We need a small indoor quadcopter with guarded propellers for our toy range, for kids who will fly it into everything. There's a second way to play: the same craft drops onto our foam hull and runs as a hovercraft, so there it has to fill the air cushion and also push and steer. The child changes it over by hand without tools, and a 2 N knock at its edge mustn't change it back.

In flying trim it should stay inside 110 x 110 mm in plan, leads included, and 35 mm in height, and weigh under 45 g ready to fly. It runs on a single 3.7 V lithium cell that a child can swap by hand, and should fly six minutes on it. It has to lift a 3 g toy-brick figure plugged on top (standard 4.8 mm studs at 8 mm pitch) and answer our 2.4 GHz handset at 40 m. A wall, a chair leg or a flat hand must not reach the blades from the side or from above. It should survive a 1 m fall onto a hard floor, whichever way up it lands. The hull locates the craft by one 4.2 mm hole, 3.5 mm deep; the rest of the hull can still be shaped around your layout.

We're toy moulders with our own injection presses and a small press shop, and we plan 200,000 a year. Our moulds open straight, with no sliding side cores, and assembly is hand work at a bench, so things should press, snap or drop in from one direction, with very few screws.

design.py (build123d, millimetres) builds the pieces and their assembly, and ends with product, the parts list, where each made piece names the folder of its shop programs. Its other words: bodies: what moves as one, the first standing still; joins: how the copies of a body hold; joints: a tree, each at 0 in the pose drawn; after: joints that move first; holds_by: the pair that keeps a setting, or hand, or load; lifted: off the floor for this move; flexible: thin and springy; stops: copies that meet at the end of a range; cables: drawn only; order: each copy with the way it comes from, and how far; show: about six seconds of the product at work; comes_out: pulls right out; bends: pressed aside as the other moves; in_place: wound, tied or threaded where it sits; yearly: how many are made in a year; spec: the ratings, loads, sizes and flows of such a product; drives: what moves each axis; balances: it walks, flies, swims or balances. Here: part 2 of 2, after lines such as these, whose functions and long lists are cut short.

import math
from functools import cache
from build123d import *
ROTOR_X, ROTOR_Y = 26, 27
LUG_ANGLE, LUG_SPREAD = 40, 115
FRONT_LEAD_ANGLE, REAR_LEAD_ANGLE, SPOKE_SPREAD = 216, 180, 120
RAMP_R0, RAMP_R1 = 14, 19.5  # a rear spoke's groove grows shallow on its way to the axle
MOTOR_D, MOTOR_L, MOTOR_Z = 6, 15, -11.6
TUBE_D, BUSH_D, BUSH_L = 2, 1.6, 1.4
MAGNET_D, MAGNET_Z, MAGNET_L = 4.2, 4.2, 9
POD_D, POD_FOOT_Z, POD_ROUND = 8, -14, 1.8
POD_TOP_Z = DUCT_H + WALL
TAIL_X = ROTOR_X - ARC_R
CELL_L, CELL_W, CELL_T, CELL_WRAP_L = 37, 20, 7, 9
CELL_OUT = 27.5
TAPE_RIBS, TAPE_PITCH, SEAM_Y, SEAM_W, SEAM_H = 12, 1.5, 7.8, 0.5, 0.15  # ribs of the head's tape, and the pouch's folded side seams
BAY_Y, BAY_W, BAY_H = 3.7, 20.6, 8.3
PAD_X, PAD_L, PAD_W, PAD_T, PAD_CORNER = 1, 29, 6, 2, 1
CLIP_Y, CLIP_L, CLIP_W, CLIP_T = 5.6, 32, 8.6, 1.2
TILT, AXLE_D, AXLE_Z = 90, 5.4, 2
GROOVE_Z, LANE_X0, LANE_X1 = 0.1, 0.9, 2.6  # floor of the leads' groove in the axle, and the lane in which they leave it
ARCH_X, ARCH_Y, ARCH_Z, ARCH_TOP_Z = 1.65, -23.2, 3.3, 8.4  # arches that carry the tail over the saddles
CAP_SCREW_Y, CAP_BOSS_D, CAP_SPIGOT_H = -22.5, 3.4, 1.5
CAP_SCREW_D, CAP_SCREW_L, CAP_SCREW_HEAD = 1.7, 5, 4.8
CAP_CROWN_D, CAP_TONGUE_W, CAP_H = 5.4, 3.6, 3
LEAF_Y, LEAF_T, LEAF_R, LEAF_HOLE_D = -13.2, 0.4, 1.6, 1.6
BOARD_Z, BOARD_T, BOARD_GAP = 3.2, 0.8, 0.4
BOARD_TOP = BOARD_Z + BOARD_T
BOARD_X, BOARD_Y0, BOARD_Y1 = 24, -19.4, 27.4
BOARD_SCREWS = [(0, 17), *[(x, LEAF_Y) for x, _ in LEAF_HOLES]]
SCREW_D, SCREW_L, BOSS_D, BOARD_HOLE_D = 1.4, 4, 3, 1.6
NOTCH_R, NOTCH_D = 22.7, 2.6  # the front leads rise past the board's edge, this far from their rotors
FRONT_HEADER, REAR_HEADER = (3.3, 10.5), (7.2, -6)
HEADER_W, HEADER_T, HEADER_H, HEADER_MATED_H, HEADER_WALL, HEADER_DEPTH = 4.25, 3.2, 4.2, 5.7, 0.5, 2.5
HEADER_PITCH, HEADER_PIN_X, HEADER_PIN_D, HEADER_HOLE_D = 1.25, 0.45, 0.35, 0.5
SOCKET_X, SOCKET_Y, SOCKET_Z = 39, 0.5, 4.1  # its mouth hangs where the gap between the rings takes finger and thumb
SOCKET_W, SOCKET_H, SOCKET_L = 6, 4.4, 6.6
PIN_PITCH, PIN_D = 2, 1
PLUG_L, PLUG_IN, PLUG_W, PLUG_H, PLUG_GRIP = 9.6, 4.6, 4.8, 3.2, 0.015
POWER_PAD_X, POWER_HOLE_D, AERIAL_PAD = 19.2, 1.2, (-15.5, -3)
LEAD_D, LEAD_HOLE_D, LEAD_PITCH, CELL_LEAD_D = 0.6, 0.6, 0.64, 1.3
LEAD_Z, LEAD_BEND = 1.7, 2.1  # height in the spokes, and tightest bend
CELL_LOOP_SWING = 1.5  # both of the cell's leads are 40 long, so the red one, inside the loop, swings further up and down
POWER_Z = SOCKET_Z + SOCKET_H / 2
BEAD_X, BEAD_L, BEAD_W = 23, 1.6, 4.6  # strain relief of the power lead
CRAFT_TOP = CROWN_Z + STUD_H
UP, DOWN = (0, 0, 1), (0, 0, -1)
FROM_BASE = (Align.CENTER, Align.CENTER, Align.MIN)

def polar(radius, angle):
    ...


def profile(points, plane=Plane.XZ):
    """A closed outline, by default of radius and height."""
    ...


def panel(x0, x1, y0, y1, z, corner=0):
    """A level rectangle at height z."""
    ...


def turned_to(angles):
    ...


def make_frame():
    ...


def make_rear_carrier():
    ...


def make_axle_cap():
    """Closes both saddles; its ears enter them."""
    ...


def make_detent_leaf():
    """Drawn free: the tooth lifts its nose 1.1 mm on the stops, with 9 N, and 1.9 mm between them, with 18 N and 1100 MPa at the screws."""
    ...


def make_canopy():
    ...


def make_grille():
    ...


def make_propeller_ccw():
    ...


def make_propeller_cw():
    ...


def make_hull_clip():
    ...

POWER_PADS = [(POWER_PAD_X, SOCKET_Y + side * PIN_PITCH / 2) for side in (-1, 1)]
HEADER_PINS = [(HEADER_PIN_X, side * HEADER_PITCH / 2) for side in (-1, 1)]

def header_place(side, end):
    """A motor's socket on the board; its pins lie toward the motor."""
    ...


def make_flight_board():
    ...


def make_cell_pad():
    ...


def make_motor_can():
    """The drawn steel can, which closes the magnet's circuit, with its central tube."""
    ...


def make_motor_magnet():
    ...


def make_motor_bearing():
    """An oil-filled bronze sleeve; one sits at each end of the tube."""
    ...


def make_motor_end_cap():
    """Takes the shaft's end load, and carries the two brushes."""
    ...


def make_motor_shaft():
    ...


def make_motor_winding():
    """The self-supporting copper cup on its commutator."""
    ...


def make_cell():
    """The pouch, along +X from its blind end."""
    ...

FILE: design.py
def make_cell_head():
    """The taped end of the cell, with its protection circuit."""
    with BuildPart() as head:
        extrude(panel(CELL_L - CELL_WRAP_L, CELL_L, -CELL_W / 2, CELL_W / 2, 0), CELL_T, dir=DOWN)
        fillet(head.edges().filter_by(Axis.X) + head.edges().group_by(Axis.X)[-1], 1)
        with Locations((CELL_L, 0, -CELL_T)):
            with GridLocations(0, TAPE_PITCH, 1, TAPE_RIBS):
                Box(2 * CELL_WRAP_L, SEAM_W, 2 * SEAM_H, mode=Mode.SUBTRACT)
    return head.part


def plug_nose(grip):
    """The plug's section at the socket's floor; two bevelled corners key it."""
    y, z0, z1, key = PLUG_W / 2 + grip, (SOCKET_H - PLUG_H) / 2 - grip, (SOCKET_H + PLUG_H) / 2 + grip, 0.9
    return profile([(-y, z0), (y, z0), (y, z1 - key), (y - key, z1), (key - y, z1), (-y, z1 - key)], Plane.YZ.offset(-PLUG_IN))


def contacts(start):
    with BuildSketch(Plane.YZ.offset(start)) as pins:
        with Locations((0, SOCKET_H / 2)):
            with GridLocations(PIN_PITCH, 0, 2, 1):
                Circle(PIN_D / 2)
    return pins.sketch


def make_socket():
    """Its mouth is at x = 0 and faces +X."""
    with BuildPart() as socket:
        extrude(panel(-SOCKET_L, 0, -SOCKET_W / 2, SOCKET_W / 2, 0), SOCKET_H, dir=UP)
        extrude(plug_nose(0), PLUG_IN, dir=(1, 0, 0), mode=Mode.SUBTRACT)
        extrude(contacts(-PLUG_IN), PLUG_IN - 0.6)
    return socket.part


def make_plug():
    with BuildPart() as plug:
        extrude(plug_nose(PLUG_GRIP), PLUG_IN, dir=(1, 0, 0))
        extrude(panel(0, PLUG_L - PLUG_IN, -SOCKET_W / 2, SOCKET_W / 2, 0.2, 0.4), SOCKET_H - 0.4, dir=UP)
        extrude(contacts(-PLUG_IN), PLUG_IN, mode=Mode.SUBTRACT)

        # Two windows, in which the contacts latch
        with Locations(((PLUG_L - PLUG_IN) / 2, 0, SOCKET_H - 0.2)):
            with GridLocations(0, PIN_PITCH, 1, 2):
                Box(1.2, PIN_D, 1, mode=Mode.SUBTRACT)
    return plug.part


def header_nose(grip):
    """The motor plug's section at its socket's floor; two bevelled corners key it."""
    x, y, key = HEADER_T / 2 - HEADER_WALL + grip, HEADER_W / 2 - HEADER_WALL + grip, 0.6
    return profile([(x, -y), (x, y), (key - x, y), (-x, y - key), (-x, key - y), (key - x, -y)], Plane.XY.offset(HEADER_H - HEADER_DEPTH))


def make_motor_socket():
    with BuildPart() as socket:
        Box(HEADER_T, HEADER_W, HEADER_H, align=FROM_BASE)
        extrude(header_nose(0), HEADER_DEPTH, dir=UP, mode=Mode.SUBTRACT)
        with Locations(HEADER_PINS):
            Cylinder(HEADER_PIN_D / 2, 2 * (HEADER_H - HEADER_DEPTH))
    return socket.part


def make_motor_plug():
    with BuildPart() as plug:
        extrude(header_nose(PLUG_GRIP), HEADER_DEPTH, dir=UP)
        with Locations((0, 0, HEADER_H)):
            Box(HEADER_T, HEADER_W, HEADER_MATED_H - HEADER_H, align=FROM_BASE)
    return plug.part


def make_strain_relief():
    """A bead of silicone adhesive that ties the power lead to the board."""
    with BuildPart() as bead:
        extrude(panel(-BEAD_L / 2, BEAD_L / 2, -BEAD_W / 2, BEAD_W / 2, 0), POWER_Z + 1.3 - BOARD_TOP, dir=UP)
        fillet(bead.edges().filter_by(lambda edge: edge.center().Z > 0), 0.5)
        with BuildSketch(Plane.YZ):
            with Locations((0, POWER_Z - BOARD_TOP)):
                with GridLocations(PIN_PITCH, 0, 2, 1):
                    Circle(CELL_LEAD_D / 2)
        extrude(amount=BEAD_L, both=True, mode=Mode.SUBTRACT)
    return bead.part


def screw(d, length, head, washer=0):
    """A thread-forming pan-head screw with a cross recess."""
    height = 0.75 * d
    with BuildPart() as part:
        Cylinder(head / 2, height, align=FROM_BASE)
        fillet(part.edges().group_by(Axis.Z)[-1], 0.45 * height)
        if washer:
            Cylinder(washer / 2, 0.4, align=FROM_BASE)
        revolve(profile([(0, 0), (d / 2, 0), (d / 2, 0.4 - length), (d / 2 - 0.3, -length), (0, -length)]), Axis.Z)
        wing = extrude(profile([(-0.6 * d, height), (-0.15 * d, 0.2), (0.15 * d, 0.2), (0.6 * d, height)]), 0.12 * d, both=True, mode=Mode.PRIVATE)
        with Locations(turned_to((0, 90))):
            add(wing, mode=Mode.SUBTRACT)
    return part.part


def make_board_screw():
    return screw(SCREW_D, SCREW_L, 2.7)


def make_cap_screw():
    return screw(CAP_SCREW_D, CAP_SCREW_L, 3.2, CAP_SCREW_HEAD)


# ---- Places

ON_BACK = Pos(0, 0, CRAFT_TOP) * Rot(0, 180, 0)
# Rotors: name, side (1 is right), end (1 is front), hand, and the angle at which its blades stand
ROTORS = [("front left", -1, 1, -1, 12), ("front right", 1, 1, 1, 30), ("rear right", 1, -1, -1, 155), ("rear left", -1, -1, 1, 135)]
HUBS = [ON_BACK * Pos(side * ROTOR_X, end * ROTOR_Y) for _, side, end, *_ in ROTORS]
MOTORS = [hub * Pos(0, 0, MOTOR_Z) for hub in HUBS]
PROPELLERS = [hub * Rot(0, 0, rotor[4]) for hub, rotor in zip(HUBS, ROTORS)]
GRILLES = [hub * Rot(0, 0, end * (90 - side * (90 - LUG_ANGLE))) for hub, (_, side, end, *_) in zip(HUBS, ROTORS)]
CELL_X = CELL_OUT - CELL_L / 2
CELL_PLACE = ON_BACK * Pos(CELL_X, BAY_Y)
SOCKET_PLACE = ON_BACK * Pos(SOCKET_X, SOCKET_Y, SOCKET_Z)
HEADERS = [ON_BACK * Pos(0, 0, BOARD_TOP) * header_place(side, end) for _, side, end, *_ in ROTORS]


def at(x, y, z):
    return [round(-x, 3), round(y, 3), round(CRAFT_TOP - z, 3)]


def toward(x, y, z):
    return [-x, y, -z]


# ---- Leads

def motor_lead(rotor, pole):
    """From the motor's rear cap up the pod, along the inner spoke and into its plug; pole 0 is plus."""
    _, side, end, hand, _ = rotor
    body, angle = ("frame", FRONT_LEAD_ANGLE) if end > 0 else ("carrier", REAR_LEAD_ANGLE)
    (cos, sin), beside = polar(1, angle), side * (0.5 - pole)
    climb, low, bend = POD_D / 2 + 1.4, MOTOR_Z - 0.7, LEAD_BEND

    def pair(place, way, across, on="frame", pitch=LEAD_PITCH):
        """This lead's point, where the two lie side by side along across."""
        x, y, z = Vector(place) + Vector(across).normalized() * beside * pitch
        return [on, at(side * x, y, z), toward(side * way[0], *way[1:])]

    def along(r, z, out, up):
        return pair((ROTOR_X + r * cos, end * ROTOR_Y + r * sin, z), (out * cos, out * sin, up), (-sin, cos, 0), body)

    way = [along(0.4, MOTOR_Z, 0.8, -0.6), along(climb - bend, low, 1, 0), along(climb, low + bend, 0, 1), along(climb, LEAD_Z - bend, 0, 1), along(climb + bend, LEAD_Z, 1, 0)]
    (x, y), top = FRONT_HEADER if end > 0 else REAR_HEADER, BOARD_TOP + HEADER_MATED_H
    if end > 0:
        # Through the ring's wall, up the board's notch, and round a bow that lets the plug be lifted out
        way += [along(NOTCH_R + 0.3 - bend, LEAD_Z - 0.3, 1, 0), along(NOTCH_R + 0.3, LEAD_Z - 0.3 + bend, 0, 1), pair((x + 4.6, y, 6.8), (0.3, -0.9, 0.3), (0.7, 0, -0.7)),
                pair((x + 4.4, y - 5, top - 0.6), (-0.7, -0.3, 0.65), (-0.4, -0.4, -0.8)), pair((x + 1.4, y - 2.5, top + bend), (-0.4, 0.9, 0), (-0.2, -0.1, -1))]
    else:
        # Along the axle, round its front inside the cap, up beside the leaf, and into a bow that holds the 5 mm which the tilt takes up
        groove = GROOVE_Z - LEAD_D / 2
        way += [along(RAMP_R0 - 0.5, LEAD_Z, 1, 0), along(RAMP_R1, groove, 1, 0), along(ROTOR_X - TAIL_X, groove, 1, 0),
                pair((TAIL_X - bend, bend - ROTOR_Y, groove), (0.1, 0.9, 0.4), (-1, 0, 0), "carrier"),
                pair((2.35, ARCH_Y + 0.3, 2.1), (0.2, 0.6, 0.8), (-0.6, 0.55, -0.55)),
                pair((3.55, BOARD_Y0, 5), (0.35, 0.85, 0.4), (0, 0.4, -0.9)), pair((4.8, -14, 5.8), (0, 1, 0), (0, 0, -1)),
                pair((x - 2.8, y + 2.6, 6.2), (0, 1, 0), (0, 0, -1)), pair((x - 1.8, y + 5.4, top - 0.6), (0.3, 0, 0.95), (0, 1, 0)),
                pair((x - 0.2, y + 2.6, top + bend + 0.2), (0.3, -0.95, 0), (0, 0, 1))]
    way += [pair((x + HEADER_PIN_X, y, top), (0, 0, -1), (0, -1, 0), pitch=HEADER_PITCH)]
    colour = (("red", "blue"), ("white", "black"))[hand > 0][pole]
    return {"d": LEAD_D, "finish": f"{colour} plastic", "through": way}


def power_lead(pole):
    """From the board through the bead and out of the right arm to the socket; pole 0 is plus."""
    x, y = POWER_PADS[pole]
    way = [["frame", at(x, y, BOARD_TOP), toward(0.5, 0, 0.9)], ["frame", at(BEAD_X - 0.4, y, POWER_Z), toward(1, 0, 0)], ["frame", at(SOCKET_X - SOCKET_L, y, POWER_Z), toward(1, 0, 0)]]
    return {"d": CELL_LEAD_D, "finish": ("red rubber", "black rubber")[pole], "through": way}


def cell_lead(pole):
    """From the cell's head in a loop to the plug, outboard of the rings. With the cell home it runs along the gap between them, and that takes up the loop."""
    head, plug, y = CELL_X + CELL_L, SOCKET_X + PLUG_L - PLUG_IN, POWER_PADS[pole][1]
    start, out, swing = y - 1.2, 1.6 * pole, CELL_LOOP_SWING * (1 - pole)
    way = [["cell", at(head, start, -CELL_T / 2), toward(1, 0, 0)], ["frame", at(plug + 6.5 + out, start - 0.5, -2.5 - 1.3 * swing), toward(1, -0.25, 0)],
           ["frame", at(plug + 10.8 + out, -6.8, 0.9 - 2.4 * swing), toward(0, -0.75, 0.6)], ["frame", at(plug + 8.3 + out, -8.7, 7.1 + swing), toward(-0.15, 0.35, 1)],
           ["frame", at(plug + 4.7 + out, -2.5, POWER_Z + 2.2 + swing), toward(-0.3, 1, -1.05)], ["frame", at(plug, y, POWER_Z), toward(-1, 0, 0)]]
    return {"d": CELL_LEAD_D, "finish": ("red rubber", "black rubber")[pole], "through": way}


def aerial():
    """A quarter wave of 31 mm, laid under the canopy's roof."""
    x, y = AERIAL_PAD
    way = [["frame", at(x, y, BOARD_TOP), toward(0, 0, 1)], ["frame", at(x + 5, y + 4, BOARD_TOP + 6), toward(1, 0.4, 0.3)], ["frame", at(x + 26, 2.5, BOARD_TOP + 6.6), toward(1, 0, -0.2)]]
    return {"d": LEAD_D, "finish": "white plastic", "through": way}


if __name__ == "__main__":
    grille, board_screw, motor_socket, motor_plug = make_grille(), make_board_screw(), make_motor_socket(), make_motor_plug()
    can, magnet, bearing, end_cap = make_motor_can(), make_motor_magnet(), make_motor_bearing(), make_motor_end_cap()
    shaft, winding = make_motor_shaft(), make_motor_winding()
    clockwise, anticlockwise = make_propeller_cw(), make_propeller_ccw()
    assembly = Compound(children=[
        ON_BACK * make_frame(),  # Frame-1
        ON_BACK * Pos(0, -ROTOR_Y) * make_rear_carrier(),  # Rear carrier-1
        ON_BACK * make_canopy(),  # Canopy-1
        ON_BACK * make_axle_cap(),  # Axle cap-1
        ON_BACK * Pos(0, CAP_SCREW_Y, -CAP_H) * Rot(0, 180, 0) * make_cap_screw(),  # Cap screw-1
        ON_BACK * Pos(0, CLIP_Y) * make_hull_clip(),  # Hull clip-1
        *[place * grille for place in GRILLES],  # Grille
        *[place * can for place in MOTORS],  # Motor can
        *[place * magnet for place in MOTORS],  # Motor magnet
        *[place * Pos(0, 0, z) * bearing for place in MOTORS for z in (MAGNET_Z, MOTOR_L - BUSH_L)],  # Motor bearing
        *[place * end_cap for place in MOTORS],  # Motor end cap
        *[place * shaft for place in MOTORS],  # Motor shaft
        *[place * winding for place in MOTORS],  # Motor winding
        *[place * clockwise for place in PROPELLERS[0::2]],  # Propeller CW
        *[place * anticlockwise for place in PROPELLERS[1::2]],  # Propeller CCW
        ON_BACK * Pos(0, 0, BOARD_Z) * make_flight_board(),  # Flight board-1
        ON_BACK * Pos(*BOARD_SCREWS[0], BOARD_TOP) * board_screw,  # Board screw-1
        ON_BACK * Pos(*BOARD_SCREWS[1], BOARD_TOP + LEAF_T) * board_screw,  # Board screw-2
        ON_BACK * Pos(*BOARD_SCREWS[2], BOARD_TOP + LEAF_T) * board_screw,  # Board screw-3
        ON_BACK * Pos(0, LEAF_Y, BOARD_TOP) * make_detent_leaf(),  # Detent leaf-1
        ON_BACK * Pos(PAD_X, BAY_Y, -BAY_H) * make_cell_pad(),  # Cell pad-1
        ON_BACK * Pos(BEAD_X, SOCKET_Y, BOARD_TOP) * make_strain_relief(),  # Strain relief-1
        *[place * motor_socket for place in HEADERS],  # Motor socket
        *[place * motor_plug for place in HEADERS],  # Motor plug
        SOCKET_PLACE * make_socket(),  # Socket-1
        SOCKET_PLACE * make_plug(),  # Plug-1
        CELL_PLACE * make_cell(),  # Cell-1
        CELL_PLACE * make_cell_head(),  # Cell head-1
    ])

ORANGE = "#f8640a plastic"
MOTOR = "coreless brushed motor 6 x 15, 3.7 V 1.4 A, 0.8 shaft (two of each hand)"
CELL = "lithium polymer cell 702035, 3.7 V 350 mAh 25C, with two 40 mm leads and a protection circuit that has its own thermistor"
PROPELLER_COPIES = ["Propeller CW-1", "Propeller CCW-1", "Propeller CW-2", "Propeller CCW-2"]
FROM_TOP, FROM_BELLY, FROM_RIGHT = toward(0, 0, 1), toward(0, 0, -1), toward(1, 0, 0)


def male_thread(d, pitch, length):
    return [{"male": True, "d": d, "pitch": -pitch, "from": [0, 0, 0], "to": [0, 0, -length]}]


def stator(n):
    return [f"Motor can-{n}", f"Motor magnet-{n}", f"Motor bearing-{2 * n - 1}", f"Motor bearing-{2 * n}", f"Motor end cap-{n}"]


def armature(n):
    return [f"Motor shaft-{n}", f"Motor winding-{n}"]


def fit_motor(n):
    return {"put": stator(n) + armature(n), "from": FROM_TOP, "travel": 25}


def spin(turns):
    return {rotor[0]: 360 * turns for rotor in ROTORS}


product = {
    "name": "Ring-guard mini quadcopter with tilting rear rotors",
    "yearly": 200000,
    "pieces": {
        "Frame": {"folder": "frame", "material": "ABS", "finish": ORANGE},
        "Rear carrier": {"folder": "rear_carrier", "material": "ABS", "finish": ORANGE},
        "Canopy": {"folder": "canopy", "material": "ABS", "finish": ORANGE},
        "Axle cap": {"folder": "axle_cap", "material": "ABS", "finish": ORANGE},
        "Hull clip": {"folder": "hull_clip", "material": "ABS", "finish": "black plastic"},
        "Grille": {"folder": "grille", "material": "PA6", "finish": "black plastic"},
        "Propeller CW": {"folder": "propeller_cw", "material": "PA6", "finish": "white plastic"},  # PA6 fills thinner blades than ABS
        "Propeller CCW": {"folder": "propeller_ccw", "material": "PA6", "finish": "white plastic"},
        "Detent leaf": {"folder": "detent_leaf", "material": "stainless spring steel 301", "finish": "stainless steel", "flexible": True},  # full hard
        "Cell pad": {"folder": "cell_pad", "material": "foam", "finish": "black foam"},
        "Flight board": {"folder": "flight_board", "material": "FR4", "finish": "green"},
        "Motor can": {"bought": MOTOR, "material": "steel", "finish": "nickel", "grams": 0.75},
        "Motor magnet": {"bought": MOTOR, "material": "neodymium magnet", "finish": "blackened steel", "grams": 0.7},
        "Motor bearing": {"bought": MOTOR, "material": "sintered bronze", "finish": "bronze", "grams": 0.015},
        "Motor end cap": {"bought": MOTOR, "material": "PA6", "finish": "white plastic", "grams": 0.04},
        "Motor shaft": {"bought": MOTOR, "material": "stainless steel 420", "finish": "steel", "grams": 0.08},
        "Motor winding": {"bought": MOTOR, "material": "copper", "finish": "copper", "grams": 0.3},
        "Cell": {"bought": CELL, "finish": "#dfe3e2 paint", "grams": 7.6},
        "Cell head": {"bought": CELL, "finish": "#6f8a7c plastic", "grams": 1.8},
        "Socket": {"bought": "BT2.0 in-line socket on a 22 AWG lead, 2 poles at 2.0, 9 A", "material": "PA6", "finish": "black plastic", "grams": 0.25},
        "Plug": {"bought": "BT2.0 plug, 2 poles at 2.0, 9 A", "material": "PA6", "finish": "white plastic", "grams": 0.2},
        "Motor socket": {"bought": "PicoBlade 53047-0210 upright socket, 2 poles at 1.25, 2 A", "material": "PA6", "finish": "white plastic", "grams": 0.06},
        "Motor plug": {"bought": "PicoBlade 51021-0200 plug, 2 poles at 1.25, 2 A", "material": "PA6", "finish": "white plastic", "grams": 0.04},  # comes crimped to the motor's leads
        "Strain relief": {"bought": "silicone adhesive, bead", "material": "silicone", "finish": "white rubber"},
        "Cap screw": {"bought": "washer-head thread-forming screw PWA 1.7 x 5", "material": "steel", "finish": "zinc steel", "threads": male_thread(CAP_SCREW_D, 0.6, CAP_SCREW_L)},
        "Board screw": {"bought": "pan-head thread-forming screw PA 1.4 x 4", "material": "steel", "finish": "zinc steel", "threads": male_thread(SCREW_D, 0.45, SCREW_L)},
    },
    "bodies": {
        "frame": ["Frame-1"],
        "carrier": ["Rear carrier-1", "Grille-3", "Grille-4", *stator(3), *stator(4)],
        **{f"{rotor[0]} rotor": [*armature(k + 1), PROPELLER_COPIES[k]] for k, rotor in enumerate(ROTORS)},
        "cell": ["Cell-1", "Cell head-1"],
    },
    "joins": [
        *[[f"Motor can-{k + 1}", "Frame-1" if k < 2 else "Rear carrier-1", "press"] for k in range(4)],
        *[[f"Grille-{k + 1}", "Frame-1" if k < 2 else "Rear carrier-1", "snap"] for k in range(4)],
        *[[PROPELLER_COPIES[k], f"Motor shaft-{k + 1}", "press"] for k in range(4)],
        ["Canopy-1", "Frame-1", "snap"],
        ["Hull clip-1", "Frame-1", "snap"],
        ["Cell pad-1", "Frame-1", "glue"],
        *[[f"Motor socket-{k + 1}", "Flight board-1", "solder"] for k in range(4)],
        *[[f"Motor plug-{k + 1}", f"Motor socket-{k + 1}", "press"] for k in range(4)],  # held by its friction lock
        ["Strain relief-1", "Flight board-1", "glue"],
        ["Plug-1", "Socket-1", "press"],  # held by its sprung contacts, and pulled by hand to switch off
        ["Cell head-1", "Cell-1", "glue"],  # one pack, whose head its maker tapes on
    ],
    "joints": [
        {"name": "cell", "type": "slide", "on": "frame", "moves": "cell", "at": at(CELL_X, BAY_Y, -CELL_T / 2), "axis": toward(-1, 0, 0), "range": [0, CELL_OUT],
         "comes_out": True, "holds_by": ["Cell pad-1", "Cell-1"]},
        {"name": "tilt", "type": "hinge", "on": "frame", "moves": "carrier", "at": at(0, -ROTOR_Y, AXLE_Z), "axis": toward(-1, 0, 0), "range": [0, TILT],
         "after": {"cell": CELL_OUT}, "lifted": True, "holds_by": ["Detent leaf-1", "Rear carrier-1"]},  # set by hand; the drawn-out cell is in the right ring's way
        *[{"name": name, "type": "hinge", "on": "frame" if end > 0 else "carrier", "moves": f"{name} rotor",
           "at": at(side * ROTOR_X, end * ROTOR_Y, POD_TOP_Z), "axis": toward(0, 0, hand)} for name, side, end, hand, _ in ROTORS],
    ],
    "stops": [
        {"joint": "cell", "at": CELL_OUT, "between": ["Cell-1", "Frame-1"]},
        {"joint": "tilt", "at": 0, "between": ["Rear carrier-1", "Canopy-1"]},
        {"joint": "tilt", "at": TILT, "between": ["Rear carrier-1", "Frame-1"]},
    ],
    # At a friction of 0.28 it takes 60 N mm to leave the flying stop: 2.7 N at a ring's edge, 3.8 N at the feet. From within 10 degrees of either stop it snaps back
    "bends": [["Detent leaf-1", "Rear carrier-1"]],
    # Direct drives. Hover: 30,400 rpm, 0.46 mN m and 9.3 g of thrust each. Full throttle: 39,000 rpm, 0.75 mN m and 15 g, 1.6 times the weight in all
    "drives": [{"joint": rotor[0], "by": [f"Motor can-{k + 1}", f"Motor shaft-{k + 1}"], "rated": 0.0005, "peak": 0.0009, "speed": 234000} for k, rotor in enumerate(ROTORS)],
    "balances": True,
    # Rails: VBAT, 3.7 V from the cell (8.75 A) by its leads, plug and socket (9 A) and the power lead to J1; 3.6 A in hover, 5.6 A at full throttle,
    #        6.8 A with all four motors at their peak torque; it also feeds lamps D5 and D6 through Q5.
    #        +3V0, 3.0 V from regulator U4; 50 mA for controller U1, motion sensor U2 and radio U3, all on the board.
    # Motors: front left Q1 and J2, front right Q2 and J3, rear right Q3 and J4, rear left Q4 and J5; each on two leads and a plug (2 A), 1.4 A, 1.7 A at peak.
    #        The controller ramps the throttle, and cuts it when the cell's sag at R3 and R4 shows a blocked rotor; a switch (5.7 A) bears the 3.4 A until then.
    # Radio: the wire aerial on TP5. There is no brake, encoder or stop button: pulling the plug cuts the drives.
    "cables": [*[motor_lead(rotor, pole) for rotor in ROTORS for pole in (0, 1)], *[lead(pole) for lead in (power_lead, cell_lead) for pole in (0, 1)], aerial()],
    "order": [
        {"put": ["Frame-1"]},
        fit_motor(1),
        fit_motor(2),
        {"put": ["Cell pad-1"], "from": FROM_TOP, "travel": 20},
        {"group": "carrier", "steps": [{"put": ["Rear carrier-1"]}, fit_motor(3), fit_motor(4)]},
        {"put": ["@carrier"], "from": FROM_BELLY, "travel": 30},
        {"put": ["Axle cap-1"], "from": FROM_BELLY, "travel": 20},
        {"put": ["Cap screw-1"], "from": FROM_BELLY, "travel": 20},
        {"group": "board", "steps": [{"put": ["Flight board-1"]}, {"put": [f"Motor socket-{k + 1}" for k in range(4)], "from": FROM_TOP, "travel": 10},
                                     {"put": ["Strain relief-1"], "in_place": "poured"}]},
        {"put": ["@board"], "from": FROM_TOP, "travel": 15},
        {"put": ["Detent leaf-1"], "from": FROM_TOP, "travel": 15},
        {"put": ["Board screw-1", "Board screw-2", "Board screw-3"], "from": FROM_TOP, "travel": 15},
        {"put": [f"Motor plug-{k + 1}" for k in range(4)], "from": FROM_TOP, "travel": 15},
        {"put": ["Socket-1"], "from": FROM_TOP, "travel": 15},
        {"put": ["Canopy-1"], "from": FROM_TOP, "travel": 15},
        {"put": PROPELLER_COPIES, "from": FROM_TOP, "travel": 15},
        {"put": [f"Grille-{k + 1}" for k in range(4)], "from": FROM_TOP, "travel": 20},
        {"put": ["Hull clip-1"], "from": FROM_BELLY, "travel": 20},
        {"put": ["Plug-1"], "from": FROM_RIGHT, "travel": 30},
        {"put": ["Cell-1", "Cell head-1"], "from": FROM_RIGHT, "travel": 45},
    ],
    "show": [
        {"move": {"cell": CELL_OUT}, "seconds": 1},
        {"light": True, "seconds": 0.4},
        {"move": spin(4), "seconds": 1.6, "steady": True},
        {"move": {"tilt": TILT, **spin(7)}, "seconds": 1.2, "steady": True},
        {"move": spin(10), "seconds": 1.2, "steady": True},
        {"move": {"tilt": 0, **spin(12)}, "seconds": 1},
    ],
    "spec": {"grams": 34, "volts": 3.7, "watts": 13, "run_hours": 0.097},
}
